**Rail-mounted inspection robot for cable tunnels**

**Who needs it and why**
- Utilities with high-voltage cable tunnels. Walking patrols are slow, and find hot joints and fires too late.
- We are a small firm and build each line to order for one customer: about 30 robots a year.

**What it does**
- Patrols a line of 1 to 2 km day and night, at up to 2 m/s, without leaving it to charge.
- Shows the cables in video and temperature: all round without an end stop at 60°/s, and from level to straight down at 30°/s.
- Measures gases, air temperature and humidity.
- Aims at least 1 kg of non-conducting agent at a fire on live cables beside and below it, up to 5 m away.

**The line**
- Bends of 1 m radius; slopes up to 15°, entered and left on 2 m radius.
- The rail is ours to design. It hangs from pairs of M12 roof anchors, 140 mm apart, one pair per metre.

**Limits**
- The robot passes an 800 mm round manhole.
- Nothing hangs lower than 450 mm under the rail; people walk there.
- Robot at most 40 kg, for two people to lift.
- Wet, salty air, 0 to 40 °C. Electrics and optics sealed to IP67.
- No bare live conductors along the line.

**Safety**
- An emergency stop at both ends, in 22 mm panel holes to IEC 60947.
- It stops before the end of the line even if its controller fails.
- It stays on the rail if a wheel fails.
- One person can free a dead robot from below and push it.

**Cost and making**
- Works cost up to €18,000 per robot without rail; a low price per metre of rail matters as much.
- We are a machining and sheet-metal shop with two fitters. One-off tooling is limited to €15,000 in all.

The designer's answer:

**What the line asks of the drive**

I work the loads at 35 kg. A 15° slope pulls with 35 × 9.81 × sin 15° = 89 N. A bend of 1 m radius at 2 m/s pushes sideways with 35 × 2² / 1 = 140 N. Stopping from 2 m/s means taking out 70 J.

**Hanging and steering**

The rail is an aluminium I-section, 85 mm wide and 125 high. Between its flanges are 107 mm, enough for the load wheels, the supply loop and the radio cable. It is extruded, so the section itself needs no machining, only drilled holes. Slotted hangers bolt to the M12 anchors and give 10 mm of adjustment across the line.

Load wheels fixed to a rigid frame, 300 mm apart, would stand asin(150/1000) = 8.6° askew in a bend and scrub. I use two swivelling bogies instead, free to ±12°. Each has two 52 mm polyurethane wheels on the lower flange and four rollers at its edges, with 0.5 mm of play a side. A stainless kingpin in a double-row bearing joins each bogie to the frame. Acetal pads 1.5 mm under the flange stop the body rolling. Four steel hooks reach over the flange, 6 mm clear of it.

**Pulling without a rack**

A rack would grip in any weather, but 2 km of it, bent to 1 m radius, spoils the price per metre. Driving two load wheels fails too: they carry half the weight, so at a friction of 0.35 they pass about 58 N on the slope.

So a separate 80 mm wheel is sprung up against the rail's underside, midway between the bogies. Two springs of 265 N act at 135 mm from the pivot and the wheel at 88 mm. That gives 813 N, or about 750 N after the arm's own weight. Load wheels and drive wheel then carry some 1,840 N together. At 3 % rolling resistance that costs 55 N, so the slope needs 144 N.

A 1.27 N m servo through a 6:1 reducer at 92 % gives 7 N m, or 175 N at the tread, and 2.1 m/s at 3,000 rpm. The reducer's shaft is rated for 1,500 N. The arm's pivot lies 29 mm under the tread, so in one running direction a third of the pull comes off the wheel's load. On wet aluminium, at a friction of 0.35, the tyre still passes about 235 N. The springs are long and soft, so a crest and 2 mm of tyre wear still leave about 570 N on the wheel, and about 180 N of pull. Slopes also get a rubber grip strip.

**Ends of the line and a dead robot**

A steel flag trips an end switch 500 mm before the buffers. Plain wires lead from the switch to the servo drive, which brakes to creep speed without the controller. At 175 N even a full stop would take only 70 / 175 = 0.4 m. Two hydraulic buffers end the creep. They take 120 J; an overrun under drive brings about 80 J. They meet the bogie with roughly 1,900 N, 136 mm above the base plate's middle, which bends the plate with 258 N m. I therefore cut no window straight between a bogie's column and the drive wheel's opening.

An M8 screw, turned from below through a slot in the belly, draws the drive wheel 10 mm off the rail in 23.5 turns.

**Power without bare conductors**

Level running takes about 180 W: 55 N × 2 m/s = 110 W at the wheel, and an allowance of 70 W for losses, lamps and electronics. A day on battery alone would need 4.3 kWh, or some 29 kg at 150 Wh/kg, which breaks the mass limit. A 300 W inductive pickup straddles an insulated loop clipped to the rail. A 48 V, 5 Ah battery covers climbs and gaps. The extruded PVC carrier also holds the leaky radio cable.

**Frame and skin**

A 10 mm base plate hangs from both bogies. Two 10 mm bulkheads join it to a 5 mm belly plate. All are laser-cut 6061, which keeps its full strength because nothing is welded. The covers are 2 mm folded 5052.

The faceted ends carry scanners, flashers and stop buttons, and the front one the headlights too. Injection moulds for them would use up the tooling money several times over. At 30 sets a year they are sintered in PA12 with 3 mm walls, then sealed and painted.

**The camera ball**

A lift would bring the cameras nearer to low cables, but uses up the headroom. The ball hangs directly under the belly. Yoke and ball halves are sand cast in A356, since milling a hollow 152 mm ball from solid turns most of the block into chips. The yoke has 1.5° of draft. Only faces that fit or pass other parts are milled.

Pan and tilt each have the same drive: a NEMA 17 stepper, a 2:1 belt and a 40:1 worm. It gives 2.5 N m, and 4 at peak. Tilting a 1.9 kg ball whose weight lies 20 mm off its axis takes 0.4 N m. Swinging the head up to 60°/s in 0.2 s takes about 0.1 N m. The worm's lead angle is 4.1°, so it holds without a brake once friction exceeds about 0.07. A shim keeps its end play under 0.05 mm, or 0.14° at the cameras. A slip ring makes pan endless.

**Aiming the agent**

A nozzle on the camera head would need a hose beside the slip ring. A separate pointer keeps the hose simple and lets the cameras watch. It pans ±170° to a hard stop and tilts from 10° above level to straight down, on two geared servos of about 0.6 N m. The recoil is under 2 N and turns neither axis.

The bottle holds 1.2 kg of FK-5-1-12 at 12 bar. I estimate 19 m/s at the 2 mm orifice: 3.14 mm² × 19 m/s = 3.6 l/min. The nylon hose bears 16 bar at 60 °C. A lead earths the nozzle's block through the frame, a brush and the rail.

**Sealing and wiring**

The body must stay open round the rail, so it cannot be one sealed box. Ball, pan drive, pointer gears and control box each have their own seals. The box's ten sockets all differ, so no plug fits the wrong one. Leads to the bogies and motor have slack loops, clipped to the base plate. Either stop button drops a safety relay, which lets the travel brake fall.

**Assembly and service**

Bogies, drive arm, head and pointer are built on the bench. The bogies and drive arm go on the base plate, the head and pointer on the belly plate, and the bulkheads join the two. Masks and covers come last and come off with M4 screws. The robot slides onto the open rail with its drive wheel drawn down; then the end stops are bolted on.

**Check against the brief**

- Speed: met, 2 m/s.
- Bends: met. The flange's edge comes to about 72 mm from the middle of a slot that is 75 mm to each side.
- Slopes: 144 N needed, 175 rated; wet grip to be tested. On a crest with its grip strip the rail passes 2 mm over the hood, so position tags stay off crests.
- Anchors: met. The hangers' slots are 140 mm apart, with one hanger per metre.
- Day and night running, no bare conductors: met by layout, with a 300 W pickup against 180 W on the level; charge balance to be tested, and tyre wear too, as a day at 2 m/s is 173 km.
- Viewing: met, endless pan at 60°/s; tilt from 15° up to 90° down at 30°/s. Tilt has no hard stop and relies on its encoder; a wrong reading could wind up the ball's leads, so a stop pin must be added, and one for the pointer's tilt. Pointed straight down, the nozzle hides part of the view ahead, so the controller must keep it raised on patrol.
- Gases, temperature and humidity: bought sensors cover O2, CO, H2S, CH4 and both air values; met once their response is proved.
- Agent: 1.2 kg, met. Reach of 5 m to be tested: the jet falls 0.34 m on the way. Toward the rear the camera head blocks it, so the controller must first drive the robot until the fire lies beside or ahead. As the bottle empties, its gas loses about half its pressure and the jet slows to 19 × √0.5 = 13.4 m/s. To hit a fire level with the nozzle at 5 m even then takes asin(9.81 × 5 / 13.4²) / 2 = 7.9°, so the pointer tilts 10° above level; aimed level, the jet would strike 0.68 m low. The climate probe hangs 9 mm clear of the raised nozzle.
- Manhole: met. 421 × 522 mm over the screw heads is 670 mm across corners.
- Headroom: met, 379 mm under the rail.
- Mass: estimated at 30.5 to 35.5 kg, without the clamp asked for below; to be weighed with it.
- IP67, 0 to 40 °C: to be tested. The body is open to the wet air, so the stop buttons, laser, antenna, extinguisher valve, braking resistor, speaker, pointer servos and the sensors on the bogies are ordered in IP67 versions too. Gas head and climate probe must stay open to the air, and sit behind membranes that pass gas but no water; their response is to be tested.
- Wet, salty air: not shown. Base plate, columns and bogies are bare aluminium against stainless screws, and the drive springs are only zinc-plated. They need anodising or paint, sealed joints and stainless springs, then a salt-spray test.
- Emergency stops: met, one at each end, in 22.3 mm holes as IEC 60947 gives for 22 mm buttons.
- End of line: met on paper. In a base plate of 8 mm I estimate the stress in a buffer blow at up to 230 MPa, close to yield. The plate carries the robot over people, so it is 10 mm thick: 230 × (8/10)² = 147 MPa, for 0.5 kg more; to be tested.
- Wheel failure: hooks in place; load test to come.
- Dead robot: met on the level, missed on slopes. At the foot of a slope the wheel clears by only about 2.7 mm. On a 15° slope nothing brakes the freed robot, so it must be held against about 80 N. It needs a sprung clamp on the rail's flange, set before the screw is turned and held off by hand while pushing; its force and room are to be worked out.
- Cost and tooling: not costed. The plain rail, laser-cut plates, sand castings and sintered ends serve them. Before release, quotes must be added up against €18,000 a robot, and dies, casting patterns and tyre moulds against €15,000; the rail needs a price per metre.

The model that follows does not yet have the clamp, the two stop pins or the full protection against salt, which holds up its release.

design.py (build123d, millimetres) builds the pieces and their assembly, and ends with product, the parts list, where each made piece names the folder of its shop programs. Its other words: bodies: what moves as one, the first standing still; joins: how the copies of a body hold; joints: a tree, each at 0 in the pose drawn; stops: copies that meet at the end of a range; couples: gears, screws, belts and cables; springs: their two ends; cables: drawn only; order: each copy with the way it comes from, and how far; show: about six seconds of the product at work; stands: false if it is held, hung or bolted down; mounted: what a wall, door or bench holds; yearly: how many are made in a year; spec: the ratings, loads, sizes and flows of such a product; drives: what moves each axis; tools: tool points with their payload. Part 1 of 6:

FILE: design.py
"""Rail-hung cable tunnel inspection robot: two bogies, a sprung drive wheel, a pan-tilt camera ball and an aimed extinguisher nozzle."""

import functools
import math

from build123d import *


# ---- Rail: x across it, y along it, z up; the middle of the robot is at y = 0
RAIL_W, RAIL_Z = 85, 379  # lower flange and its underside
RAIL_H, RAIL_TOP_W, RAIL_WEB, FLANGE_T, TOP_T = 125, 70, 6, 10, 8
RAIL_L = 1620  # one level, straight length of a line of 1 to 2 km, without its bends of 1 m radius, its slopes (entered on 2 m radius) and position tags
GROOVES = [(21.5, 2, 1), (32, 6, 1.5)]  # x, wide, deep; the drive wheel runs on the flat between the outer two, 13 off its middle in a bend; on slopes a rubber grip strip, 1.5 thick, is bonded on between the inner two
TREAD_Z, RAIL_TOP = RAIL_Z + FLANGE_T, RAIL_Z + RAIL_H
EDGE_BREAK = 0.3  # on the rail's sawn ends and the covers' cut edges, which are too long to tumble
SPLICE_X, SPLICE_D, SPLICE_DEEP = 25, 5, 15  # dowels line up the next length, and fishplates take the end stops' holes
HANGER_Y, HANGER_W, HANGER_H, HANGER_L, HANGER_WALL, HANGER_BOLT_X, EARTH_AT = 500, 72, 50, 50, 4, 18, (18, 560)
ANCHOR_X, ANCHOR_HOLE, HANGER_FOOT_X, HANGER_FLOAT = 70, 14, 95, 10  # M12 anchors; slots give 10 across the line at the roof and 10 along it at the rail
PAD_D, PAD_T, PAD_SQUEEZE, SLEEVE_D = 24, 4, 1, 12  # the hanger's floor lies between rubber pads; the bolts clamp on sleeves
HANGER_Z, SLEEVE_L = RAIL_TOP + PAD_T - PAD_SQUEEZE, HANGER_WALL + 2 * (PAD_T - PAD_SQUEEZE)
BRAKING_WAY = 500  # from where a flag trips its end switch to the buffers; 35 kg at 2 m/s stop in 400 on the rated 175 N
FLAG_Z, FLAG_W, FLAG_L, FLAG_T, FLAG_PITCH, FLAG_GAP = 462, 16, 560, 2, 260, 3  # steel strips on the right of the web
STOP_Y, STOP_X, STOP_T, STOP_H, STOP_FOOT_L, STOP_FOOT_T, STOP_BOLT_Y, STOP_BOLT_Z = 795, 72, 15, 36, 35, 14, 22, 9  # an angle on each side of the web
BUFFER_X, BUFFER_Z, BUFFER_D, BUFFER_PITCH, BUFFER_L, BUFFER_NOSE, BUFFER_NUT = 57, 423, 20, 1.5, 100, 4, (26, 8)  # hydraulic, in line with the bogie's cheeks
BUFFER_STROKE, PLUNGER_D, PLUNGER_CAP = 50, 6, (18, 12)  # a pair takes 120 J; an overrun at 2 m/s under drive brings 80, and ends on 950 N a side
PRIMARY_X, PRIMARY_Z, WEB_LINE_X, RETURN_Z, COAX_Z = -28, 469, -9, 449, 489  # go and return of the supply loop, and the radio line
DUCT_D, DUCT_BORE, DUCT_MOUTH = 11.6, 8.2, 6.6  # open clips for 8 mm cable
CARRIER_T, CARRIER_SCREWS = 3, [(y, (PRIMARY_Z + COAX_Z) / 2) for y in (-630, -210, 210, 630)]

# ---- Body: the right half of its section, from the belly to the roof
BELLY_Z, SIDE_X, ROOF_Z, SLOT_X, SLOT_Z = 184, 208, 519, 75, 354
SECTION = [(149, BELLY_Z), (SIDE_X, 285), (SIDE_X, 469), (155, ROOF_Z)]
FACE_Y = -282  # the flats that carry the lamps
MASK_Y, MASK_WALL, SEAM, LIP_Y = -222, 3, 0.3, -238  # where the masks end
BROW, CREST, TEMPLE = (146, FACE_Y, 322), (162, -257, 512), (SIDE_X, -247, 340)
EYE = [BROW, (182, FACE_Y, 317), (193, FACE_Y, 283), (165, FACE_Y, 233), (132, FACE_Y, 228)]
CHIN = (121, -272, BELLY_Z)
JAW_CORNER = (EYE[4], CHIN, (149, -237, BELLY_Z))
SHOULDER_FACETS = [(BROW, CREST, (0, *CREST[1:])), (BROW, CREST, TEMPLE), (CREST, (0, *CREST[1:]), (0, -237, ROOF_Z)), EYE[:3]]
SLOT_FACET = ((92, -257, 512), (SLOT_X, -263, 468), (SLOT_X, -243, 517))
EYE_FACETS = [EYE[:3], (*EYE[:2], TEMPLE), (*EYE[1:3], TEMPLE), (*EYE[2:4], (SIDE_X, -237, 285)), (*EYE[3:], (168, -245, 216))]
JAW_FACETS = [EYE[:3], (EYE[4], CHIN, (0, *CHIN[1:])), JAW_CORNER]
NOSE_X = 140
NOSE = [(174, -287, -262), (228, -298, -279), (280, -300, -279), (324, -296, -276), (350, -276, -266)]  # z, y in the middle, y at NOSE_X
MASK_SCREWS, POCKET_Y, POCKET_D = [(182, 483), (197, 380), (150, 212)], -238, 11
LAMP_X, LAMP_Z, BEZEL_D, LENS_D, BEZEL_H, EYE_D = 115, 274, 77, 65, 7, 90
LED_R, LED_D, BEZEL_NOTCH_W, BEZEL_NOTCH_DEEP, BEZEL_NOTCH_TURN = 13, 15, 8, 1.5, 40  # the notch takes a hook spanner, and stands low and outward
LAMP_THREAD, BEZEL_THREAD_L, LAMP_L, LAMP_CORE_D, LAMP_FLANGE_D, LAMP_FRONT = 72, 10, 36, 66, 80, 4.5  # M72 x 1
SILL_Z, LINTEL_Z, SILL_X, LINTEL_X, NICHE_Y = 268, 321, 40, 28, -242
SCANNER_Y, SCANNER_D, SCANNER_H, BAND_Z, BAND_H, SCANNER_SCREW_X = -271, 50, 50, 26, 7, 18
HOOD_Z, HOOD_TOP, HOOD_FRONT, HOOD_BACK, HOOD_X, HOOD_TIP_X = 330, 360, -318, -255, 35, 27
HOOD_SCREWS, READER_SIZE, READER_Z = [(-24, 340), (24, 340)], (34, 26, 14), 346
FLASHER_Z, FLASHER_W, FLASHER_H, FLASHER_Y, FLASHER_SCREW_X, FLASHER_SEAT = 240, 50, 16, -296, 31, 9
BUTTON_Z, BUTTON_D, BUTTON_RISE, BUTTON_Y, BUTTON_HOLE = 209, 30, 24, -293, 22.3  # 22 mm panel hole to IEC 60947
MIKE_AT, MIKE_D = (-98, -232), 16
DRAIN_AT, DRAIN_D, DRAIN_L = (54, -250), 4, 10
KEY_AT, KEY_D = (172, 288), 19  # main switch in the right tail
PROBE_Y, PROBE_Z, PROBE_D, PROBE_TIP, PROBE_POST_D = -100, 163, 10, 84, 16  # the nozzle passes under it, even when it points up
PROBE_SPIGOT_D, PROBE_SCREW_X = 9.6, 10

# ---- Frame and covers
BELLY_T, BELLY_X, BULKHEAD_T, BASE_T, BASE_X, BASE_Z, COVER_T, COVER_SEAM_Z = 5, 146, 10, 10, 202, 282, 2, 340
FLOOR_Z, DECK_Z, BAY_Y, BULKHEAD_Y = BELLY_Z + BELLY_T, BASE_Z + BASE_T, -MASK_Y - BULKHEAD_T, -MASK_Y - BULKHEAD_T / 2
BASE_WINDOWS = [(-75, 4, -42, 52), (-75, -50, -98, -58), (-185, -95, -195, -88), (-185, -95, -52, 112), (-185, -95, 148, 195),
                (98, 185, -22, 195), (118, 182, -178, -66), (62, 84, 85, 195), (52, 100, -195, -118), (-80, -52, -195, -112), (-80, -52, 112, 195), (-20, 19, -28, 26)]  # x from, to, y from, to; the plate is whole from each column inward, where it takes the buffers' blow
GATE_X, GATE_Z, RIM_W = 102, 306, 22  # the bulkhead's opening for the bogie, and its rim
TENON_X, TENON_W, BASE_SCREW_X, BELLY_SCREW_X = 70, 40, (-170, -115, -25, 25, 115, 170), (-125, -65, 65, 125)
SHOULDER_SCREWS, SIDE_SCREWS = [(3, 0.33), (1, 0.84), (1, 0.39)], [(1, 0.19), (0, 0.55)]  # side of the section, share of its length

# ---- Bogies, about their swivel axes
BOGIE_Y, SWIVEL = 150, 12  # they don't pitch: at the foot and the crest of a slope each stands 4.4 degrees to the rail
GUIDE_D, GUIDE_H, GUIDE_Y, GUIDE_Z, SPACER_D = 32, 20, 55, 373, 26
GUIDE_PLAY = 0.5  # a side, for the tolerance of the extrusion and for bends
GUIDE_X = (RAIL_W + GUIDE_D) / 2 + GUIDE_PLAY
CHEEK_T, CHEEK_Y, ARM_Y, ARM_Z, ARM_TOP, CHEEK_TOP = 16, 30, 67, 413, 438, 446
CHEEK_IN, CHEEK_OUT = GUIDE_X - CHEEK_T / 2, GUIDE_X + CHEEK_T / 2
BEAM_Z, BEAM_T, BEAM_STEP, CHEEK_BOLT_Y = 362, 11.5, 1.5, 10
ROLL_PAD_X, ROLL_PAD_L, ROLL_PAD_W, ROLL_PAD_T, ROLL_PAD_PITCH, ROLL_PAD_SINK = 37, 26, 12, 4, 14, 0.8  # 1.5 under each edge of the flange, and 0.9 where a slope begins
CHEEK_Z = BEAM_Z + BEAM_T - BEAM_STEP
SWITCH_L, SWITCH_THREAD_L, SWITCH_LEG_X, SENSOR_NUT_T = 36, 30, 30, 4  # M8 sensors
BRUSH_X, BRUSH_S, BRUSH_Z, BRUSH_SCREW_Y, BRUSH_SCREW_Z, BRUSH_EAR_T, BOND_AT = -39, 6, 405, (37, 45), 422, 3, (-87, -150)  # earth brush, and where its lead meets the base plate
WHEEL_D, WHEEL_W, WHEEL_X, HUB_D, AXLE_D, ODOMETER_R, TYRE_EDGE = 52, 24, 16, 40, 12, 18, 1.5
AXLE_Z = TREAD_Z + WHEEL_D / 2 - 0.05  # the tyres flatten under the robot's weight
HOOK_T, HOOK_TIP_X, HOOK_GAP, HOOK_TOP, HOOK_SCREW_Z = 8, 12, 6, 422, (381, 399)
SHELF_T, SHELF_SCREW_Y, PICKUP_SCREW_X, PICKUP_SLOT = 3, 18, -45, 26  # the slot leaves the duct 7 above and below, and 3.5 where a slope begins
COLUMN_D, COLUMN_FOOT_D, COLUMN_FOOT_T, COLUMN_TOP, COLUMN_PCD, COLUMN_SPIGOT_D = 56, 84, 6, 352, 70, 54  # its top clears the tips of the kingpin's screws
KINGPIN_D, KINGPIN_HEAD_D, KINGPIN_HEAD_T, KINGPIN_PCD, KINGPIN_SEAT_Z = 20, 50, 8, 38, 348

# ---- Travel drive
DRIVE_D, DRIVE_W, DRIVE_HUB_D, DRIVE_HUB_L, DRIVE_SHAFT_D, END_WASHER, HUB_KEY = 80, 32, 66, 26, 14, (6.6, 24, 4), (5, 2.3)  # 750 N on a tread of 29 are 0.32 N/mm2 of diameter x tread
HUB_END, HUB_RECESS_D, RIM_GROOVE_X, RIM_GROOVE_W, RIM_GROOVE_DEEP = 18, 52, 7, 4, 1.5  # two grooves and a knurl key the tyre to the rim
DRIVE_Z = RAIL_Z - DRIVE_D / 2
SERVO_S, SERVO_PILOT, SERVO_PCD, REDUCER_L, SERVO_L = 60, 50, 70, 70, 155  # 60 mm servo flange
LEVER_X, LEVER_T, LEVER_W, LEVER_TOP, LEVER_DROP = 20, 10, 68, 372, 6.5  # 10 mm down and 9 up at the wheel: the foot of a slope takes 7.3 on the grip strip, a crest 5.6, and 2 more once the tyre is worn
PIVOT_Y, PIVOT_Z, PIVOT_D, PIVOT_BOSS, BUSH_D, POST_T, POST_L, POST_BOLT_Y = -88, 350, 12, 24, 14, 12, 28, 8  # 29 under the track: a third of the pull comes off the wheel's load
TOE_Y, TOE_Z, TOE_T, SPRING_X, SEAT_T, SEAT_SPIGOT = 47, 355, 12, (45, 83), 3, 5
SPRING_D, SPRING_WIRE, SPRING_COILS, SPRING_L, SPRING_FREE = 26, 2.8, 10, 57, 110  # 265 N each: 750 N at the wheel, and 24 N less for each mm of crest or wear
RELEASE_X, RELEASE_L, RELEASE_SWING = 64, 100, 9  # M8 screw, threaded to the head, that draws the toe down, so that a dead robot can be pushed; let out, it hangs by its locking patch
RELEASE_KEY_D, RELEASE_KEY_SWING = 12, 21  # its key comes through a slot in the belly, wherever the lever stands
HEEL_Y = 40
HEEL_Z = PIVOT_Z + (DECK_Z - PIVOT_Z + (HEEL_Y - PIVOT_Y) * math.sin(math.radians(LEVER_DROP))) / math.cos(math.radians(LEVER_DROP))

# ---- Camera head
TILT_Z, BALL_R, BALL_X, BALL_FACE_Y = 76, 76, 57, -58
BALL_WALL, BALL_SPLIT_Y, BALL_MOUTH_R, BALL_IN_X, BALL_FLOOR_Y, BOSS_X, BOSS_R = 4.5, -22, 67, 52, -50, 42, 21
BALL_GLAND = (1.5, 2, 1.15, 2.4)  # O-ring: cord, width and depth of its groove, middle of the groove from the mouth
PLATE_W, PLATE_H, PLATE_R, PLATE_Z, PLATE_T = 106, 82, 33, -6, 2
WINDOW_X, WINDOW_Z, WINDOW_D, WINDOW_BEVEL, SPOT_Z, SPOT_D, PANE_LAP, PANE_T = 23, -10, 39, 1.5, 22, 14, 2, 2
BALL_SCREWS, NOTCH_W, NOTCH_R = [(48, 43), (-48, 43), (48, -43), (-48, -43), (0, 66), (0, -66)], 6, 73
TRAY_T, TRAY_Z, TRAY_SCREWS, CAMERA_SCREWS = 2, -28, [(-14, -40), (14, -40)], [(-23, -36), (16, -33), (30, -33)]
HEAD_BOARD_L, HEAD_BOARD_W, HEAD_BOARD_R, HEAD_BOARD_Y, HEAD_POST_L, HEAD_POSTS = 64, 52, 4, 6, 15, [(-23, -8), (23, -8)]  # under the tray
BOARD_T = 2
HEAD_BOARD_Z = TRAY_Z - TRAY_T - HEAD_POST_L - BOARD_T
HEAD_PLUGS = {"supply": (6, 9), "stepper": (-11, 20), "encoder": (24, 20), "video": (-23, 9), "thermal": (22, 0), "spot": (-2, 0)}  # on the board
YOKE_R, YOKE_IN, YOKE_OUT, YOKE_COVER_T, CHEEK_R, YOKE_TOP_Y, NECK_D, NECK_Z = 96, 58, 74, 4, (49, 40, 36), 33, 56, 173
YOKE_COVER_SCREWS = [(-24, 27), (24, 27), (-26, -14), (26, -14)]
YOKE_POCKET_X, YOKE_POCKET_R, TRUNNION_D, TRUNNION_HEAD_D, TRUNNION_PCD, NECK_PCD, NECK_BORE = 66, 24, 24, 42, 33, 45, 20
DUCT_SLOPE, DUCT_OFF, YOKE_DUCT_D, YOKE_DUCT_L, CABLE_BORE, PAN_LINER_L, TILT_LINER_L, CABLE_SEAL = 30, 84, 7, 82, 10, 47, 30, (4, 11, 8)  # cable way through the yoke
PAN_RING_D, PAN_RING_T = 130, 5
DRIP_X, DRIP_Y, DRIP_T, DRIP_TOP, DRIP_RIM, DRIP_FOOT_T = (-54, 46), 46, 2, 278, 6, 6  # inside of the sealed hood over the pan drive
TOWER_X, TOWER_Y, TOWER_TOP, TOWER_BEVEL = -8.5, -20, 285, 5.5  # it rises over the stepper, 2 clear of the drive wheel at its lowest
DRIP_SCREWS, GLAND_Y, GLAND_Z = [(x, side * 56) for x in (-42, -4, 34) for side in (-1, 1)], -32, (224, 262, 269)
BREATHER_Y, BREATHER_Z = -20, 240  # a membrane lets the hood breathe, so that it draws no water in as it cools
PAN_BODY_D, PAN_TOP, PAN_SEAT_Z = 88, 209, 187
PAN_PCD, PAN_BOLT_TURN, PAN_GLAND_D = 114, 72, 94  # the flange's screws stand outside both the hood's O-ring and its own
DRAFT, CAST_STOCK, ARCH_MILL, BOSS_FACE_Y, BALL_FLOOR_D = 1.5, 1.5, 16, 46, 101  # the castings and what is milled inside them

# ---- Worm drive of pan and tilt: z is the wheel's axis, the worm lies along x at y = WORM_Y
MODULE, WHEEL_TEETH, WORM_PD, WORM_L, WORM_PLAY = 1, 40, 14, 18, 0.03
LEAD_ANGLE = math.degrees(math.asin(MODULE / WORM_PD))
WORM_LEAD, WORM_WHEEL_PD = (v * MODULE / math.cos(math.radians(LEAD_ANGLE)) for v in (math.pi, WHEEL_TEETH))
WORM_Y = (WORM_PD + WORM_WHEEL_PD) / 2
WORM_WHEEL_W, WORM_HUB_D, WORM_HUB_L, WORM_SEAT_D, KEY_W, KEY_L, KEY_DEEP, KEY_HIGH, SET_FLAT = 8, 24, 8.5, 17, 3, 10, 1.8, 1.4, 0.5
CASE_X, CASE_Y, CASE_Z, CASE_PLATE_T, CASE_FOOT = 20, (14, 44), (-13, 15), 3, [(-6, 39.5), (6, 39.5)]
FITTED_D, FITTED_DEEP, CASE_SINK_D, PAN_CASE_SINK, TILT_CASE_SINK = 5, 5, 10, 0.4, 5.4  # two shoulder screws in reamed holes fix the centre distance; their heads lie on bonded seals
WORM_SHIM = (13, 19, 0.5)  # DIN 988, under the cap: a pack of 0.3 to 0.9, picked in steps of 0.05 so that the worm has under 0.05 of end play, or 0.14 degrees at the cameras
CASE_SCREWS = [(38.5, 10), (18.5, 11), (39, -9)]  # y, z on both ends
BELT_PITCH, BELT_TEETH, BELT_W, PULLEY_TEETH, BELT_C = 2, 65, 6, (16, 32), 40.68
STEPPER_S, STEPPER_L, STEPPER_PITCH, STEPPER_PILOT, STEPPER_Y = 42.3, 34, 31, 22, 31  # NEMA 17
STEPPER_Z = math.sqrt(BELT_C**2 - (STEPPER_Y - WORM_Y) ** 2)
SENSOR_SCREW, READER_EAR = (18.5, -8.5), 3.5
SLIP_Z, SLIP_PLATE_Z, SLIP_POSTS, SLIP_PLUG_D, SLIP_PLUG_L = 235, 244, [(30, -12), (30, 12)], 6, 8
PAN_NUT, NUT_ROOM_D = (17, 28, 5), 32  # KM 3, M17 x 1

# ---- Pointer: the extinguisher's nozzle with its laser; the fork's sizes are about its tilt axis
POINTER_Y, POINTER_Z, POINTER_REACH, POINTER_YAW, POINTER_DIP, POINTER_RISE = -185, 130, 25, -40, 10, 10  # drawn 10 degrees below level; it rises to 10 above, for the slow jet of a nearly empty bottle
POST_D, POST_BLEND, BARREL_D, BARREL_X, CAP_L, FORK_GAP = 30, 5, 30, 54, 24, 28
FORK = [(0, 10, 7, 35, 24), (14, 9, 7, 34, 24), (26, 6, 7, 29, 23), (37, 2, 4, 21, 19), (46, 0, 0, 15.3, 15.3), (BARREL_X, 0, 0, 15, 15)]  # x, middle y and z, half depth and height
BLISTER = {13: [(22, -23), (42, -21), (49, 0), (35, 31), (16, 36)], 27: [(29, -14), (33, -14), (38, 6), (22, 32), (16, 36)]}  # corners in x and y, by height
BLISTER_SLOT = (34, -13.5, 20, 7, 1.5)  # x, y of its floor, z, high, wide
NOZZLE_D, NOZZLE_TIP, GUN_W, GUN_R, GUN_TOP, GUN_FRONT, LASER_Z, LASER_D = 16, 60, 26, 12, 11.5, -22, -21, 12
ORIFICE_D, PASSAGE_D, NOZZLE_SPIGOT = 2, 3, 12  # a jet of 19 m/s and 3.6 l/min from the full bottle
GUN_SCREW_X, GUN_SCREW_SINK, GUN_SHAFT_DEEP = 8, 12, 9.3
POD_D, POD_FLATS, POD_L, POD_PILOT, POD_X, POD_SCREW_X, LAP_D, LAP_L = 22, 16, 53, 10, 19, 8, 26, 10  # geared servo and the caps' spigots
POD_SCREW_SINK, POD_KEY_D, POD_LEAD, POD_SOCKET_L = 2.5, 4.2, (9.5, 3.6), 7  # the tilt servo's screws, and its lead along the rear flat
HATCH_X, HATCH_SCREW, GUN_LIP_T = -24, (-41, 15), 1.5  # the back of the left arm comes off, for the hose
HATCH_GAP, HATCH_FLANGE_T, HATCH_NOTCH_W, HATCH_NOTCH_TURN = 0.6, 3, 4.6, 135  # the seam takes the scatter of both prints and their paint; the screw's notch opens square to the skin
GUN_SLEEVE_D, GUN_SLEEVE_L, BOND_GAP = 24, 6, 0.25  # a sleeve is bedded in epoxy, in line with the servo's shaft; the gun's bearing slides into it, and out again for the key to the servo's screws
GUN_BOND_AT, DECK_BOND_AT = (-9, -12), (-48, -200)  # a lead earths the gun block to the underside of the base plate
STEM_Z, STEM_SEAT_Z, STEM_TOP, STEM_BORE, STEM_PCD, STEM_FLANGE_D, STEM_SPIGOT_D = 163, 190, 229, 11, 39, 46, 28
SPUR_TEETH, SPUR_PLAY, SPUR_Z, SPUR_W, SPUR_HUB_L, SPUR_HUB_D = (27, 27), 0.08, 206, 6, 8, (23, 13)  # one to one, so the servo's encoder reads the stem's own angle
POD_PLATE_Z, POD_POSTS, GEAR_CASE_X, GEAR_CASE_Y, GEAR_CASE_T = 224, [(21, -19), (-21, -19), (0, 52)], 28, (-26, 59), 2
POINTER_SWING, FINGER_D, FINGER_L, LUG_R, SWIVEL_Z = 170, 4, 12, 16, 270  # the stem gear's set screw meets a lug of the gear case; the hose's swivel
SPUR_C = MODULE * sum(SPUR_TEETH) / 2

# ---- Equipment
BOTTLE_X, BOTTLE_Z, BOTTLE_D, BOTTLE_Y, BOTTLE_L, CRADLE_Y, CRADLE_T, CRADLE_BOLT_X, STRAP_T = -140, 346, 90, -115, 310, (-70, 130), 12, 55, 1.5
BATTERY_AT, BATTERY_SIZE, BATTERY_STRAP_W = (152, -122), (92, 140, 72), 40
BATTERY_PLUGS, BATTERY_PLUG_D, BATTERY_PLUG_L = {"charge": (130, -84), "drive": (150, -110), "converter": (170, -80), "key": (170, -150)}, 14, 32  # angled, through a window of the base plate
BOX_Y, BOX_L, BOX_W, BOX_H, BOX_WALL, BOX_FLOOR, LID_T, MOUNT_H, MOUNT_SINK = 135, 200, 130, 56, 6, 7.5, 4, 15, 0.5
BOX_Z = FLOOR_Z + MOUNT_H
MOUNTS = [(x, y) for x in (-70, 70) for y in (-45, 45)]
LID_EDGE, LID_BOSS_R, BOX_GLAND = 4.5, 7, (2, 2.5, 1.55, 2.75)  # the O-ring runs inside the screws
LID_SCREWS = [(a * (BOX_L / 2 - LID_EDGE), b * (BOX_W / 2 - LID_EDGE)) for a in (-1, 0, 1) for b in (-1, 1)]
PORT_Y, PORT_Z, FIN_Y, FIN_W, FIN_DEEP = (-42, -21, 0, 21, 42), 42, range(-24, 25, 12), 6, 3
BOARD_X, BOARD_L, BOARD_W, BOARD_R, BOARD_LIFT = -33, 116, 104, 8, 6
BOARD_HOLES = [(x, y) for x in (-45, 45) for y in (-31.5, 31.5)]
BOARD_PLUG_X, COMPUTER_PLUG = 43, (30, 10.5)
COMPUTER_X, COMPUTER_SIZE, COMPUTER_SCREWS = 59, (56, 92, 20), [(0, -36), (0, 36)]
UNITS = {  # on the belly plate: width, length, height, places
    "Servo drive": (56, 130, 36, [(-112, -115)]),
    "Pickup conditioner": (56, 76, 40, [(-112, 12)]),
    "Converter": (56, 58, 26, [(112, 18)]),
    "Gas sensor head": (56, 70, 34, [(112, -68)]),
    "Braking resistor": (22, 70, 16, [(-62, -130)]),
    "Safety relay": (30, 100, 28, [(-120, 135)]),
    "Junction block": (26, 90, 18, [(58, -152), (68, -36), (122, 135)]),
}
UNIT_EAR, JUNCTION_GRID = 10, (12, 20)
PORT_KINDS = {  # left, then right, from the front: no plug fits another's socket
    "Encoder": "M12 B-coded, 5 poles", "Stepper": "M12 L-coded, 4 poles", "Radio": "TNC, coaxial, 50 ohm, 11 GHz", "Safety": "M12 A-coded, 12 poles, pins in the panel", "Valve": "M12 S-coded, 3 poles",
    "Supply": "M12 T-coded, 4 poles, 12 A", "Head": "M12 A-coded, 12 poles", "Pointer": "M12 A-coded, 17 poles", "Tail": "M12 A-coded, 5 poles", "": "M12 A-coded, 8 poles",
}
PLUG_L, LANE_X, LANE_STEP, CABLE_BEND = 38, 152, 6, 3.25  # cables run beside the box; their bends in diameters
TNC_D, TNC_PITCH = 11.1, 0.9  # 7/16-28 UNEF
CLIP_REACH, CLIP_T, CLIP_H = 16, 3, 6
LEADS = {  # that move, clipped where they pass the base plate: diameter, x, y, the way to the clip's screw in degrees
    "pickup": (6, -66, 30, 180), "motor": (6, 175, SERVO_L - 39, 0), "feedback": (5, 175, SERVO_L + 11, 0), "antenna": (4, -68, -64, 90),
    "odometer": (3, 94, -126, 90), "front switch": (3, 76, -126, 90), "rear switch": (3, 70, 94, 270),
}
SPEAKER_AT, SPEAKER_D, SPEAKER_SCREW_Y = (112, -165), 50, 31

# ---- Standard parts
PITCH = {2: 0.4, 2.5: 0.45, 3: 0.5, 4: 0.7, 5: 0.8, 6: 1, 8: 1.25, 10: 1.5}
CLEAR = {2: 2.4, 2.5: 2.9, 3: 3.4, 4: 4.5, 5: 5.5, 6: 6.6, 8: 9, 10: 11}
CAP_HEAD = {2: (3.8, 1.5), 2.5: (4.5, 2), 3: (5.5, 2.5), 4: (7, 3), 5: (8.5, 4), 6: (10, 5), 8: (13, 6)}  # ISO 4762: head, key
BEARINGS = {"6001": (12, 28, 8, 17.1), "6804": (20, 32, 7, 23.8), "6802": (15, 24, 5, 17.9), "6801": (12, 21, 5, 14.9), "698": (8, 19, 6, 11.5), "6906": (30, 47, 9, 35.4), "3204": (20, 47, 20.6, 28.6)}  # bore, outside, width, inner ring
CIRCLIPS = {12: (1, 11.5, 1.8, 3.3), 15: (1, 14.3, 2.2, 3.6), 17: (1, 16.2, 2.3, 3.8)}  # DIN 471: thick, groove, back, lug
SNAP_RINGS = {24: (1.2, 25, 1.75), 28: (1.2, 29.2, 2.1), 47: (1.5, 48.5, 2.3)}  # flat rings for bores: thick, groove, wide
BONDED_SEALS = {4: (4.5, 7, 1), 5: (5.7, 9, 1), 8: (8.7, 14, 1)}  # bore, outside, thick
SLIP_FIT, SEAT_PRESS, JOURNAL_PRESS, BUSH_PRESS, SEAL_PRESS = 0.04, 0.012, 0.006, 0.04, 0.25  # bearing seats M7, journals k5; bushes and shaft seals are sold oversize
LIP_LEAD = (1.2, 2.4)  # cone that leads a seal's lip onto its land, a side and long, to DIN 3760

UP, DOWN, RIGHT, LEFT, BACK, FRONT = (0, 0, 1), (0, 0, -1), (1, 0, 0), (-1, 0, 0), (0, 1, 0), (0, -1, 0)
SIDES = (-1, 1)
ON, UNDER = (Align.CENTER, Align.CENTER, Align.MIN), (Align.CENTER, Align.CENTER, Align.MAX)


# ======== Features that many pieces share; "way" points out of the face that is worked on
def spots(way, points):
    return [Plane(p, z_dir=way).location for p in points]


def level(points, z):
    return [(x, y, z) for x, y in points]


def bolt_circle(d, count, start=0, centre=(0, 0)):
    turns = [math.radians(start + 360 * k / count) for k in range(count)]
    return [(centre[0] + d / 2 * math.cos(t), centre[1] + d / 2 * math.sin(t)) for t in turns]


def block(xs, ys, zs, mode=Mode.ADD):
    with Locations((sum(xs) / 2, sum(ys) / 2, sum(zs) / 2)):
        Box(*(abs(b - a) for a, b in (xs, ys, zs)), mode=mode)


def peg(way, points, d, height):
    with Locations(*spots(way, points)):
        Cylinder(d / 2, height, align=ON)


def drill(way, points, d, depth):
    with Locations(*spots(way, points)):
        Cylinder(d / 2, depth, align=UNDER, mode=Mode.SUBTRACT)


def tap(way, points, m, depth):
    """A blind thread, with its core hole three pitches deeper."""
    core, floor = m - PITCH[m], depth + 3 * PITCH[m]
    with BuildPart(mode=Mode.PRIVATE) as hole:
        revolve(half_section((0, 0), (m, 0), (m, -depth), (core, -depth), (core, -floor), (0, -floor - 0.18 * core)), Axis.Z)
    with Locations(*spots(way, points)):
        add(hole.part, mode=Mode.SUBTRACT)


def countersink(way, points, m, depth, deeper=0):
    """For an ISO 10642 head."""
    with Locations(*spots(way, points)):
        Cone(m / 2, 1.12 * m + deeper, 0.62 * m + deeper, align=UNDER, mode=Mode.SUBTRACT)
    drill(way, points, CLEAR[m], depth)


def half_section(*corners):
    """The sketch of a piece that is turned about z, from (diameter, z) corners."""
    with BuildSketch(Plane.XZ, mode=Mode.PRIVATE) as half:
        Polygon(*[(d / 2, z) for d, z in corners], align=None)
    return half.sketch


def steps(z, *rows, lead=0.5):
    """Corners for (diameter, up to z) rows from z on, with a lead-in at each end: positive on a shaft, negative in a bore."""
    corners = []
    for d, to in rows:
        corners, z = corners + [(d, z), (d, to)], to
    (d0, z0), (d1, z1) = corners[0], corners[-1]
    if not lead:
        return corners
    return [(d0 - 2 * lead, z0), (d0, z0 + abs(lead)), *corners[1:-1], (d1, z1 - abs(lead)), (d1 - 2 * lead, z1)]


def led_on(corners, d, z, side, long):
    """Puts a cone in the place of the shoulder's corner (d, z); a negative length runs down from it."""
    k = corners.index((d, z))
    cone = [(d - 2 * side, z), (d, z + long)]
    return corners[:k] + (cone if long > 0 else cone[::-1]) + corners[k + 1:]


def turned(outside, bore=None):
    return half_section(*outside, *(bore or [(0, outside[0][1]), (0, outside[-1][1])])[::-1])


def circlip_groove(d, z, way=1):
    """Rows of a shaft d with a DIN 471 groove whose loaded flank is at z."""
    thick, groove = CIRCLIPS[d][:2]
    return [(d, min(z, z + way * (thick + 0.1))), (groove, max(z, z + way * (thick + 0.1)))]


def snap_groove(d, z, way=1):
    """Rows of the seat of a bearing d across, with the groove of its snap ring."""
    thick, groove = SNAP_RINGS[d][:2]
    return [(d - SEAT_PRESS, min(z, z + way * (thick + 0.1))), (groove, max(z, z + way * (thick + 0.1)))]


def round_mouth(mouth, by):
    """The line that runs at a distance round an opening of lines and tangent arcs."""
    face, edges = mouth.face(), []
    for edge in face.edges():
        aside = lambda t: edge.tangent_at(t).cross(face.normal_at())
        out = -by if face.is_inside(edge.position_at(0.5) + aside(0.5) * 0.1) else by
        a, b, c = (edge.position_at(t) + aside(t) * out for t in (0, 0.5, 1))
        edges.append(Edge.make_line(a, c) if edge.geom_type == GeomType.LINE else Edge.make_three_point_arc(a, b, c))
    return Wire.combine(edges, tol=1e-3)[0]


def gland(mouth, sizes):
    """The outline of an O-ring's groove round an opening."""
    _, wide, _, out = sizes
    return Face(round_mouth(mouth, out + wide / 2), [round_mouth(mouth, out - wide / 2)])


def offset_line(points, by):
    """An open polyline moved to its left."""
    corners = [Vector(*p) for p in points]
    lefts = [(b - a).normalized().rotate(Axis.Z, 90) for a, b in zip(corners, corners[1:])]
    moved = [c + (m + n) * (by / (1 + m.dot(n))) for c, m, n in zip(corners, [lefts[0], *lefts], [*lefts, lefts[-1]])]
    return [(p.X, p.Y) for p in moved]


def strip(points, thick, radii=None):
    """The section in x and z of a bent sheet that lies to the left of a polyline; radii: inside each bend, one thickness if left out."""
    corners, faces = [Vector(*p) for p in points], []
    for by in (0, thick):
        line, edges = [Vector(*p) for p in offset_line(points, by)], []
        last = line[0]
        for k in range(1, len(line) - 1):
            come, go = (corners[k] - corners[k - 1]).normalized(), (corners[k + 1] - corners[k]).normalized()
            turn = math.atan2(come.cross(go).Z, come.dot(go))
            radius = (radii[k - 1] if radii else thick) + (thick - by if turn > 0 else by)
            start, end = (line[k] + v * radius * math.tan(abs(turn) / 2) for v in (-come, go))
            edges += [Edge.make_line(last, start)] * ((start - last).length > 1e-6) + [Edge.make_tangent_arc(start, come, end)]
            last = end
        faces.append((edges + [Edge.make_line(last, line[-1])], line[0], line[-1]))
    (one, a, b), (other, c, d) = faces
    return Plane.XZ * Face(Wire([*one, Edge.make_line(b, d), *other, Edge.make_line(c, a)]))


def gear_outline(teeth, pitch_d, play):
    """Involute teeth of 20 degrees; a tooth stands on +x."""
    base, root, tip = pitch_d / 2 * math.cos(math.radians(20)), pitch_d / 2 - 1.25 * MODULE, pitch_d / 2 + MODULE
    involute = lambda r: math.tan(a := math.acos(min(base / r, 1))) - a
    half = lambda r: math.pi / 2 / teeth - play / pitch_d + involute(pitch_d / 2) - involute(r)
    at = lambda r, t: Vector(r * math.cos(t), r * math.sin(t))
    low, edges = max(root, base), []
    for k in range(teeth):
        mid, step = 2 * math.pi * k / teeth, 2 * math.pi / teeth
        for side in SIDES:
            edges.append(Edge.make_three_point_arc(*(at(r, mid + side * half(r)) for r in (low, (low + tip) / 2, tip))))
            edges += [Edge.make_line(at(root, mid + side * half(low)), at(low, mid + side * half(low)))] * (low > root)
        edges.append(Edge.make_three_point_arc(*(at(tip, mid + side * half(tip)) for side in (-1, 0, 1))))
        edges.append(Edge.make_three_point_arc(*(at(root, mid + t) for t in (half(low), step / 2, step - half(low)))))
    return Face(Wire(edges))


def section_line(inset):
    return offset_line([(-10, BELLY_Z), *SECTION, (-10, ROOF_Z)], inset)


def facet(corners, inset):
    """The plane through three corners, looking out of the body."""
    a, b, c = (Vector(p) for p in corners)
    normal = (b - a).cross(c - a).normalized()
    normal *= -1 if normal.Y > 0 else 1
    return Plane(a - normal * inset, z_dir=normal)


def faceted(facets, z0, z1, inset):
    with BuildPart(mode=Mode.PRIVATE) as lump:
        with BuildSketch(Plane.XZ.offset(-MASK_Y - inset)):
            Polygon(*section_line(inset), align=None)
        extrude(amount=100)
        block((-20, 300), (-400, 0), (z0, z1), Mode.INTERSECT)
        for corners in facets:
            split(bisect_by=facet(corners, inset), keep=Keep.BOTTOM)
    return lump.part


def nose(inset):
    with BuildPart(mode=Mode.PRIVATE) as bulge:
        for z, middle, edge in NOSE:
            with BuildSketch(Plane.XY.offset(z - inset * (z > HOOD_Z))):
                with BuildLine():
                    ThreePointArc((-NOSE_X, edge + inset), (0, middle + inset), (NOSE_X, edge + inset))
                    Polyline((NOSE_X, edge + inset), (NOSE_X, -250), (-NOSE_X, -250), (-NOSE_X, edge + inset))
                make_face()
        loft()
        block((-10, 300), (-400, 0), (BELLY_Z + inset, SLOT_Z), Mode.INTERSECT)
        split(bisect_by=facet(JAW_CORNER, inset + 1), keep=Keep.BOTTOM)
        with Locations(*spots(FRONT, [(LAMP_X, FACE_Y + 1 + inset, LAMP_Z)])):  # the dish round the lamp
            Cone(EYE_D / 2 + inset / 2, EYE_D / 2 + inset / 2 + 14, 30, align=ON, mode=Mode.SUBTRACT)
    return bulge.part


@functools.cache
def mask_body(inset, front):
    """The right mask as a solid, or the room in it; the robot runs both ways, so the tails have scanner, flasher and button too."""
    with BuildPart(mode=Mode.PRIVATE) as body:
        add(faceted(SHOULDER_FACETS, BROW[2] - 2, 600, inset))
        add(faceted(EYE_FACETS, 0, SLOT_Z - 5, inset))
        add(faceted(JAW_FACETS, 0, LAMP_Z, inset))
        add(nose(inset))
        block((-20, SLOT_X + inset), (-400, 0), (SLOT_Z - inset, 600), Mode.SUBTRACT)
        with BuildSketch(facet(SLOT_FACET, inset)):
            with Locations(tuple(facet(SLOT_FACET, inset).to_local_coords(Vector(SLOT_FACET[0])))[:2]):
                Circle(70)
        extrude(amount=30, mode=Mode.SUBTRACT)
        with BuildSketch(Plane.XZ.offset(-NICHE_Y - inset)):  # the scanner's niche
            Polygon((-20, SILL_Z - inset), (SILL_X + inset, SILL_Z - inset), (LINTEL_X + inset, LINTEL_Z + 3 * inset), (-20, LINTEL_Z + 3 * inset), align=None)
        extrude(amount=80, mode=Mode.SUBTRACT)
        block((-20, FLASHER_W / 2 + 12 * bool(inset)), (-400, FLASHER_Y + FLASHER_SEAT * bool(inset)), (FLASHER_Z - FLASHER_H / 2 - inset, FLASHER_Z + FLASHER_H / 2 + inset), Mode.SUBTRACT)
        drill(BACK, [(0, BUTTON_Y + inset, BUTTON_Z)], BUTTON_D + 2 + inset, 30)
        if front:
            block((-20, HOOD_X + SEAM + inset), (-400, HOOD_BACK + inset), (HOOD_Z - inset, 600), Mode.SUBTRACT)
    return body.part


@functools.cache
def right_mask(front):
    with BuildPart(mode=Mode.PRIVATE) as room:
        add(mask_body(MASK_WALL, front))
        drill(BACK, [(x, MASK_Y + 5, z) for x, z in MASK_SCREWS], POCKET_D + 2 * MASK_WALL + 2, 60)  # leaves the screw bosses
    with BuildPart(mode=Mode.PRIVATE) as mask:
        add(mask_body(0, front))
        add(room.part, mode=Mode.SUBTRACT)
        block((-30, SEAM), (-400, 0), (0, 600), Mode.SUBTRACT)
        block((SLOT_X - 1, SLOT_X + MASK_WALL + 1), (LIP_Y, 0), (SLOT_Z + 5, ROOF_Z - 25), Mode.SUBTRACT)  # room for the bogie to swivel
        drill(BACK, [(x, POCKET_Y, z) for x, z in MASK_SCREWS], POCKET_D, 60)
        x, z = MASK_SCREWS[2]
        block((x, SIDE_X), (-300, POCKET_Y), (z - 2, z + 2), Mode.SUBTRACT)  # the lowest pocket drains to the side
        drill(BACK, [(x, MASK_Y, z) for x, z in MASK_SCREWS], CLEAR[4], 30)
        drill(FRONT, [(0, BUTTON_Y - 5, BUTTON_Z)], BUTTON_HOLE, 15)
        drill(BACK, [(0, BUTTON_Y + MASK_WALL + 6, BUTTON_Z)], BUTTON_D + 1, 6)  # seat of its nut
        block((-5, FLASHER_W / 2 - 2), (-310, -280), (FLASHER_Z - FLASHER_H / 2 + 2, FLASHER_Z + FLASHER_H / 2 - 2), Mode.SUBTRACT)
        drill(BACK, [(FLASHER_SCREW_X, FLASHER_Y + FLASHER_SEAT, FLASHER_Z)], 2.2, 8.5)
        drill(UP, [(SCANNER_SCREW_X, SCANNER_Y, SILL_Z)], CLEAR[3], MASK_WALL)
        drill(FRONT, [(0, NICHE_Y, SILL_Z + 8)], 8, MASK_WALL)  # the scanner's cable
        if front:
            drill(FRONT, [(LAMP_X, FACE_Y - 5, LAMP_Z)], LAMP_THREAD + 0.6, 15)
            drill(FRONT, [(HOOD_SCREWS[1][0], HOOD_BACK, HOOD_SCREWS[1][1])], CLEAR[3], MASK_WALL)
            drill(FRONT, [(0, HOOD_BACK, READER_Z - 3)], 8, MASK_WALL)  # the tag reader's cable
        else:
            with BuildSketch(Plane.XZ.offset(-FACE_Y + 1)):  # louvres
                with Locations((LAMP_X, LAMP_Z)), GridLocations(0, 10, 1, 6):
                    SlotOverall(56, 4)
            extrude(amount=-8, mode=Mode.SUBTRACT)
    return mask.part


def make_right_mask():
    with BuildPart() as mask:
        add(right_mask(True))
        peg(DOWN, [(*DRAIN_AT, BELLY_Z)], DRAIN_D, DRAIN_L)  # spout for condensation
        drill(UP, [(*DRAIN_AT, BELLY_Z + MASK_WALL)], DRAIN_D / 2, DRAIN_L + MASK_WALL)
    return mask.part


def make_left_mask():
    with BuildPart() as mask:
        mirror(right_mask(True), Plane.YZ)
        drill(DOWN, [(*MIKE_AT, BELLY_Z)], 10.3, MASK_WALL)
    return mask.part


def make_left_tail():
    """The rear masks repeat the facets of the front."""
    with BuildPart() as mask:
        add(right_mask(False))
    return mask.part


def make_right_tail():
    with BuildPart() as mask:
        mirror(right_mask(False), Plane.YZ)
        drill(FRONT, [(-KEY_AT[0], FACE_Y, KEY_AT[1])], KEY_D + 0.3, MASK_WALL)
    return mask.part


def make_hood():
    """Shades the scanner and holds the tag reader under the rail."""
    with BuildPart() as hood:
        for z, front, tip, root in ((HOOD_Z, HOOD_FRONT, HOOD_TIP_X, HOOD_X), (HOOD_Z + 6, HOOD_FRONT, HOOD_TIP_X, HOOD_X - 4), (HOOD_TOP, -289, HOOD_TIP_X - 2, HOOD_TIP_X + 2)):
            with BuildSketch(Plane.XY.offset(z)):
                right = [(tip, front), (root, max(front + 8, -294)), (root, HOOD_BACK)]
                Polygon(*right, *[(-x, y) for x, y in right[::-1]], align=None)
        loft(ruled=True)
        fillet(hood.edges().group_by(Axis.Z)[-1].filter_by(lambda edge: abs(edge.center().X) > 1), 4)
        wide, long, high = (v + 0.4 for v in READER_SIZE)
        block((-wide / 2, wide / 2), (HOOD_BACK - long, HOOD_BACK), (READER_Z - high / 2, READER_Z + high / 2), Mode.SUBTRACT)
        drill(BACK, [(x, HOOD_BACK, z) for x, z in HOOD_SCREWS], 2.2, 10)
    return hood.part


def make_bezel():
    """Screws into the lamp through the mask, and clamps it there."""
    with BuildPart() as bezel:
        spigot = [(LAMP_THREAD - 1.4, -BEZEL_THREAD_L), (LAMP_THREAD, 0.7 - BEZEL_THREAD_L), (LAMP_THREAD, -2), (LAMP_THREAD - 1.6, -2), (LAMP_THREAD - 1.6, 0)]
        outside = [*spigot, (BEZEL_D, 0), (BEZEL_D, BEZEL_H - 1.5), (BEZEL_D - 3, BEZEL_H)]
        revolve(turned(outside, steps(-BEZEL_THREAD_L, (LAMP_CORE_D + 0.4, LAMP_FRONT + 0.5), (LENS_D, BEZEL_H), lead=0)), Axis.Z)
        block((-BEZEL_NOTCH_W / 2, BEZEL_NOTCH_W / 2), (-BEZEL_D, BEZEL_NOTCH_DEEP - BEZEL_D / 2), (0, BEZEL_H), Mode.SUBTRACT)
    return bezel.part


# ======== Covers
SHOULDER_LINE = [(SIDE_X, COVER_SEAM_Z + SEAM), *SECTION[2:], (SLOT_X, ROOF_Z), (SLOT_X, ROOF_Z - 22)]
SIDE_LINE = [(SECTION[0][0] + 0.3, BELLY_Z + 0.3 * (SECTION[1][1] - BELLY_Z) / (SIDE_X - SECTION[0][0])), SECTION[1], (SIDE_X, COVER_SEAM_Z - SEAM)]


def cover_screws(places, inset=0):
    """The way out, and a point at y = 0, midway between the bulkheads, for each of a cover's screws."""
    line, found = [Vector(x, 0, z) for x, z in (*SECTION, (SLOT_X, ROOF_Z))], []
    for side, share in places:
        run = line[side + 1] - line[side]
        out = Vector(run.Z, 0, -run.X).normalized()
        found.append((out, line[side] + run * share - out * inset))
    return found


def cover(line, places, brushed, louvre_z=()):
    """brushed: with the cut edges of both faces broken."""
    with BuildPart(mode=Mode.PRIVATE) as sheet:
        extrude(strip(line, COVER_T), amount=-MASK_Y - SEAM, both=True)
        if louvre_z:
            with BuildSketch(Plane.YZ.offset(SIDE_X)):
                with Locations(*[(y, z) for y in (-140, -70, 0, 70, 140) for z in louvre_z]):
                    SlotOverall(50, 4)
            extrude(amount=-COVER_T, mode=Mode.SUBTRACT)
        if brushed:
            across = lambda edge: abs(edge.length - COVER_T) < 1e-6
            cut_faces = sheet.faces().filter_by(lambda face: any(map(across, face.edges())))
            chamfer(cut_faces.edges().filter_by(lambda edge: not across(edge)), EDGE_BREAK)
        for out, point in cover_screws(places):
            drill(out, [point + Vector(0, side * BULKHEAD_Y, 0) for side in SIDES], CLEAR[4], COVER_T)
    return sheet.part


def make_shoulder_cover(brushed=True):
    with BuildPart() as sheet:
        add(cover(SHOULDER_LINE, SHOULDER_SCREWS, brushed))
    return sheet.part


def make_side_cover(brushed=True):
    with BuildPart() as sheet:
        add(cover(SIDE_LINE, SIDE_SCREWS, brushed, (306, 316, 326)))  # air for the servo and the gas cells
    return sheet.part


# ======== Bought fittings of the face, each about its own axis
def lamp_leds():
    return bolt_circle(2 * LED_R, 3, 95)


def make_headlight_body():
    with BuildPart() as lamp:
        groove = [(LAMP_THREAD, -MASK_WALL), (LAMP_THREAD, -BEZEL_THREAD_L - 2), (LAMP_CORE_D, -BEZEL_THREAD_L - 2), (LAMP_CORE_D, 2)]
        revolve(turned(steps(-LAMP_L, (56, -20), (LAMP_CORE_D, -BEZEL_THREAD_L - 4), (LAMP_FLANGE_D, -MASK_WALL), lead=0) + groove), Axis.Z)
        drill(UP, [(0, 0, 2)], LENS_D - 3, 6)
    return lamp.part


def make_headlight_reflector():
    with BuildPart() as dish:
        revolve(half_section((0, -4), (LENS_D - 3, -4), (LENS_D - 3, 2), (LENS_D - 6, 2), (LENS_D - 7, 0.5), (LENS_D - 10, 0.5), (LENS_D - 18, -3), (0, -3)), Axis.Z)
    return dish.part


def make_headlight_led():
    with BuildPart() as optic:
        revolve(half_section((0, -3), (LED_D + 2, -3), (LED_D, 0.5), (LED_D - 6, 1.5), (0, 1.8)), Axis.Z)
    return optic.part


def make_headlight_lens():
    with BuildPart() as lens:
        peg(UP, [(0, 0, 2)], LAMP_CORE_D, LAMP_FRONT - 2)
    return lens.part


def make_scanner_base():
    with BuildPart() as base:
        revolve(half_section((0, 0), (SCANNER_D, 0), (SCANNER_D, 7), (SCANNER_D - 5, 8), (SCANNER_D, BAND_Z), (0, BAND_Z)), Axis.Z)
        block((-SCANNER_D / 2, SCANNER_D / 2), (-SCANNER_D / 2 + 6, SCANNER_D / 2), (0, 7))
        block((-8, 8), (0, SCANNER_D / 2), (0, 13))
        drill(DOWN, [(side * SCANNER_SCREW_X, 0, 0) for side in SIDES], 3, 6)
    return base.part


def make_scanner_band():
    with BuildPart() as band:
        revolve(turned(steps(BAND_Z, (SCANNER_D + 3, BAND_Z + BAND_H))), Axis.Z)
    return band.part


def make_scanner_window():
    with BuildPart() as top:
        revolve(half_section((0, BAND_Z + BAND_H), (SCANNER_D - 3, BAND_Z + BAND_H), (SCANNER_D - 1, SCANNER_H - 6), (SCANNER_D - 2, SCANNER_H), (0, SCANNER_H)), Axis.Z)
    return top.part


def make_flasher_body():
    """From the inside of the mask: z points to the front."""
    with BuildPart() as body:
        block((-FLASHER_SCREW_X - 5, FLASHER_SCREW_X + 5), (-7, 7), (-2, 0))
        block((-FLASHER_W / 2, FLASHER_W / 2), (-7, 7), (-12, 0))
        block((-FLASHER_W / 2 + 2.3, FLASHER_W / 2 - 2.3), (-FLASHER_H / 2 + 2.3, FLASHER_H / 2 - 2.3), (0, FLASHER_SEAT - 1))
        drill(UP, [(side * FLASHER_SCREW_X, 0, 0) for side in SIDES], CLEAR[3], 2)
    return body.part

def make_flasher_lens():
    with BuildPart() as lens:
        Box(15, FLASHER_H - 5, 2, align=ON)
        with Locations((0, 0, 1)), GridLocations(6, 0, 2, 1):
            Sphere(2.2, arc_size1=0, align=ON)
    return lens.part


def make_button_body():
    with BuildPart() as body:
        revolve(turned(steps(-14, (22, 0), (BUTTON_D - 3, 8), lead=0)), Axis.Z)
        block((-8.5, 8.5), (-6.5, 6.5), (-40, -14))  # two opening contacts
    return body.part


def make_button_head():
    with BuildPart() as head:
        revolve(turned(steps(8, (18, 14), (BUTTON_D, BUTTON_RISE), lead=0)), Axis.Z)
        fillet(head.edges().group_by(Axis.Z)[-1], 3)
    return head.part


def make_key_switch():
    with BuildPart() as switch:
        revolve(turned(steps(-34, (16, -14), (KEY_D, 0), (KEY_D + 3, 2), (13, 3), lead=0)), Axis.Z)
        block((-1, 1), (-4, 4), (0, 3), Mode.SUBTRACT)
    return switch.part


def make_microphone():
    with BuildPart() as mike:
        revolve(half_section((0, -12), (10, -12), (10, 0), (MIKE_D, 0), (MIKE_D, 4), (MIKE_D - 5, 6), (4, 6), (3, 10), (0, 10)), Axis.Z)
    return mike.part


# ======== Rail, hangers and end stops
def rail_section():
    half, web, top = RAIL_W / 2, RAIL_WEB / 2, RAIL_TOP_W / 2
    grooves = [(x + side * (wide - deep * floor) / 2, RAIL_Z + deep * floor) for x, wide, deep in GROOVES for side, floor in ((-1, 0), (-1, 1), (1, 1), (1, 0))]
    right = [*grooves, (half, RAIL_Z), (half, TREAD_Z), (web, TREAD_Z), (web, RAIL_TOP - TOP_T), (top, RAIL_TOP - TOP_T), (top, RAIL_TOP)]
    with BuildSketch(Plane.XZ, mode=Mode.PRIVATE) as section:
        Polygon(*right, *[(-x, z) for x, z in right[::-1]], align=None)
        fillet([v for v in section.vertices() if abs(v.X) == web], 3)
        fillet([v for v in section.vertices() if abs(v.X) == top and v.Y > TREAD_Z or abs(v.X) == half], 1)
    return section.sketch


STOP_BOLTS = [(end * (STOP_Y - STOP_BOLT_Y), BUFFER_Z + side * STOP_BOLT_Z) for end in SIDES for side in SIDES]
HANGER_BOLTS = [(side * HANGER_BOLT_X, end * HANGER_Y) for end in SIDES for side in SIDES]
PLUNGER_TIP = BUFFER_NOSE + BUFFER_STROKE + PLUNGER_CAP[1]
TRAVEL = STOP_Y - PLUNGER_TIP - BOGIE_Y - ARM_Y
FLAG_Y = TRAVEL + BOGIE_Y - BRAKING_WAY + FLAG_L / 2
FLAG_SCREWS = [(k * FLAG_PITCH, 0) for k in (-1, 0, 1)]  # about the middle of a flag
FLAG_SCREW_AT = [(end * FLAG_Y + y, FLAG_Z) for end in SIDES for y, _ in FLAG_SCREWS]
SPLICES = [(side * SPLICE_X, RAIL_Z + FLANGE_T / 2) for side in SIDES]


def make_rail():
    """The left edge of its tread is left bare for the earth brush."""
    with BuildPart() as rail:
        extrude(rail_section(), amount=RAIL_L / 2, both=True)
        chamfer(rail.faces().filter_by(Plane.XZ).edges(), EDGE_BREAK)
        drill(UP, level(HANGER_BOLTS, RAIL_TOP), 8, TOP_T)
        drill(LEFT, [(-RAIL_WEB / 2, y, z) for y, z in STOP_BOLTS], CLEAR[8], RAIL_WEB)
        drill(LEFT, [(-RAIL_WEB / 2, y, z) for y, z in CARRIER_SCREWS], 4, RAIL_WEB)
        drill(RIGHT, [(RAIL_WEB / 2, y, z) for y, z in FLAG_SCREW_AT], 3, RAIL_WEB)
        drill(UP, [(*EARTH_AT, RAIL_TOP)], 6, TOP_T)
        for end in SIDES:
            drill((0, end, 0), [(x, end * RAIL_L / 2, z) for x, z in SPLICES], SPLICE_D, SPLICE_DEEP)
    return rail.part


LINES = [(PRIMARY_X, PRIMARY_Z), (WEB_LINE_X, RETURN_Z), (WEB_LINE_X, COAX_Z)]


def carrier_section():
    """The cables snap in from the left: the go line out from the web, where the pickup straddles it, its return below and the leaky coaxial cable above."""
    foot = -RAIL_WEB / 2
    with BuildSketch(Plane.XZ, mode=Mode.PRIVATE) as section:
        with Locations((foot, RETURN_Z - 3)):
            Rectangle(CARRIER_T, COAX_Z - RETURN_Z + 6, align=(Align.MAX, Align.MIN))
        with Locations((foot, PRIMARY_Z)):
            Rectangle(foot - PRIMARY_X, CARRIER_T, align=(Align.MAX, Align.CENTER))
        with Locations(*LINES):
            Circle(DUCT_D / 2)
            Circle(DUCT_BORE / 2, mode=Mode.SUBTRACT)
            Polygon((0, -DUCT_MOUTH / 2), (0, DUCT_MOUTH / 2), (-3, DUCT_MOUTH / 2), (-DUCT_D / 2, DUCT_D / 2 - 1), (-DUCT_D / 2, 1 - DUCT_D / 2), (-3, -DUCT_MOUTH / 2), align=None, mode=Mode.SUBTRACT)
    return section.sketch


def make_cable_carrier():
    with BuildPart() as carrier:
        extrude(carrier_section(), amount=RAIL_L / 2, both=True)
        drill(LEFT, [(-RAIL_WEB / 2 - CARRIER_T, y, z) for y, z in CARRIER_SCREWS], CLEAR[4], CARRIER_T)
    return carrier.part


HANGER_LINE = [(-HANGER_FOOT_X, HANGER_H - HANGER_WALL), (-HANGER_W / 2 - HANGER_WALL, HANGER_H - HANGER_WALL), (-HANGER_W / 2 - HANGER_WALL, 0)]
HANGER_LINE += [(-x, z) for x, z in HANGER_LINE[::-1]]


def make_hanger():
    """A stirrup; each foot is set to height between two nuts on its anchor, which a socket reaches from below, beside the rail."""
    with BuildPart() as hanger:
        extrude(strip(HANGER_LINE, HANGER_WALL), amount=HANGER_L / 2, both=True)
        with BuildSketch():
            with GridLocations(2 * ANCHOR_X, 0, 2, 1):
                SlotCenterToCenter(HANGER_FLOAT, ANCHOR_HOLE)
            with GridLocations(2 * HANGER_BOLT_X, 0, 2, 1):
                SlotCenterToCenter(HANGER_FLOAT, SLEEVE_D + 1, rotation=90)
        extrude(amount=HANGER_H, mode=Mode.SUBTRACT)
    return hanger.part


def make_hanger_pad():
    with BuildPart() as pad:
        with BuildSketch():
            Circle(PAD_D / 2)
            Circle(SLEEVE_D / 2 + 0.2, mode=Mode.SUBTRACT)
        extrude(amount=PAD_T)
    return pad.part


def make_end_flag():
    with BuildPart() as flag:
        with BuildSketch():
            RectangleRounded(FLAG_L, FLAG_W, 3)
        extrude(amount=FLAG_T)
        countersink(UP, level(FLAG_SCREWS, FLAG_T), 3, FLAG_T)
    return flag.part


def make_earth_terminal():
    with BuildPart() as terminal:
        peg(UP, [(0, 0, 0)], 12, 1)
        block((-2.4, 2.4), (0, 14), (0, 1))
        peg(BACK, [(0, 12, 2.85)], 5.6, 6.5)
        drill(UP, [(0, 0, 1)], 6.4, 1)
    return terminal.part


BOND_TAG_T, BOND_TAG_L, BOND_TAG_Z = 0.8, 11, 1.8


def make_bond_terminal():
    with BuildPart() as terminal:
        peg(UP, [(0, 0, 0)], 6, BOND_TAG_T)
        block((-1.5, 1.5), (0, 7), (0, BOND_TAG_T))
        peg(FRONT, [(0, BOND_TAG_L, BOND_TAG_Z)], 3.4, 5)
        drill(UP, [(0, 0, BOND_TAG_T)], 3.2, BOND_TAG_T)
    return terminal.part


def make_end_stop():
    """The right rear one, about its buffer's height; turned over, it fits the other places, and each angle's bolt screws into the other."""
    inner, outer = RAIL_WEB / 2, RAIL_WEB / 2 + STOP_FOOT_T
    with BuildPart() as stop:
        with BuildSketch() as angle:
            Polygon((inner, -STOP_FOOT_L), (outer, -STOP_FOOT_L), (outer, 0), (STOP_X, 0), (STOP_X, STOP_T), (inner, STOP_T), align=None)
            fillet([v for v in angle.vertices() if (v.X, v.Y) == (outer, 0)], 10)
        extrude(amount=STOP_H / 2, both=True)
        drill(RIGHT, [(outer, -STOP_BOLT_Y, -STOP_BOLT_Z)], CLEAR[8], STOP_FOOT_T)
        drill(RIGHT, [(outer, -STOP_BOLT_Y, STOP_BOLT_Z)], 8, STOP_FOOT_T)
        drill(FRONT, [(BUFFER_X, 0, 0)], BUFFER_D, STOP_T)  # M20 x 1.5
    return stop.part


def make_buffer():
    """A shock absorber, threaded all along; z runs toward the robot from the face of its end stop."""
    with BuildPart() as buffer:
        revolve(turned(steps(BUFFER_NOSE - BUFFER_L, (BUFFER_D, BUFFER_NOSE), lead=1)), Axis.Z)
        drill(UP, [(0, 0, BUFFER_NOSE)], PLUNGER_D + 0.05, 20)
    return buffer.part


def make_buffer_plunger():
    with BuildPart() as plunger:
        revolve(turned(steps(BUFFER_NOSE - 20, (PLUNGER_D, BUFFER_NOSE + BUFFER_STROKE), (PLUNGER_CAP[0], PLUNGER_TIP), lead=1)), Axis.Z)
    return plunger.part


# ======== Frame
COLUMN_BOLTS = [p for end in SIDES for p in bolt_circle(COLUMN_PCD, 4, 45, (0, end * BOGIE_Y))]
POST_X = (LEVER_X - 1 - POST_T / 2, LEVER_X + LEVER_W + 1 + POST_T / 2)
POST_BOLTS = [(x, PIVOT_Y + side * POST_BOLT_Y) for x in POST_X for side in SIDES]
CRADLE_BOLTS = [(BOTTLE_X + side * 42, y) for y in CRADLE_Y for side in SIDES]
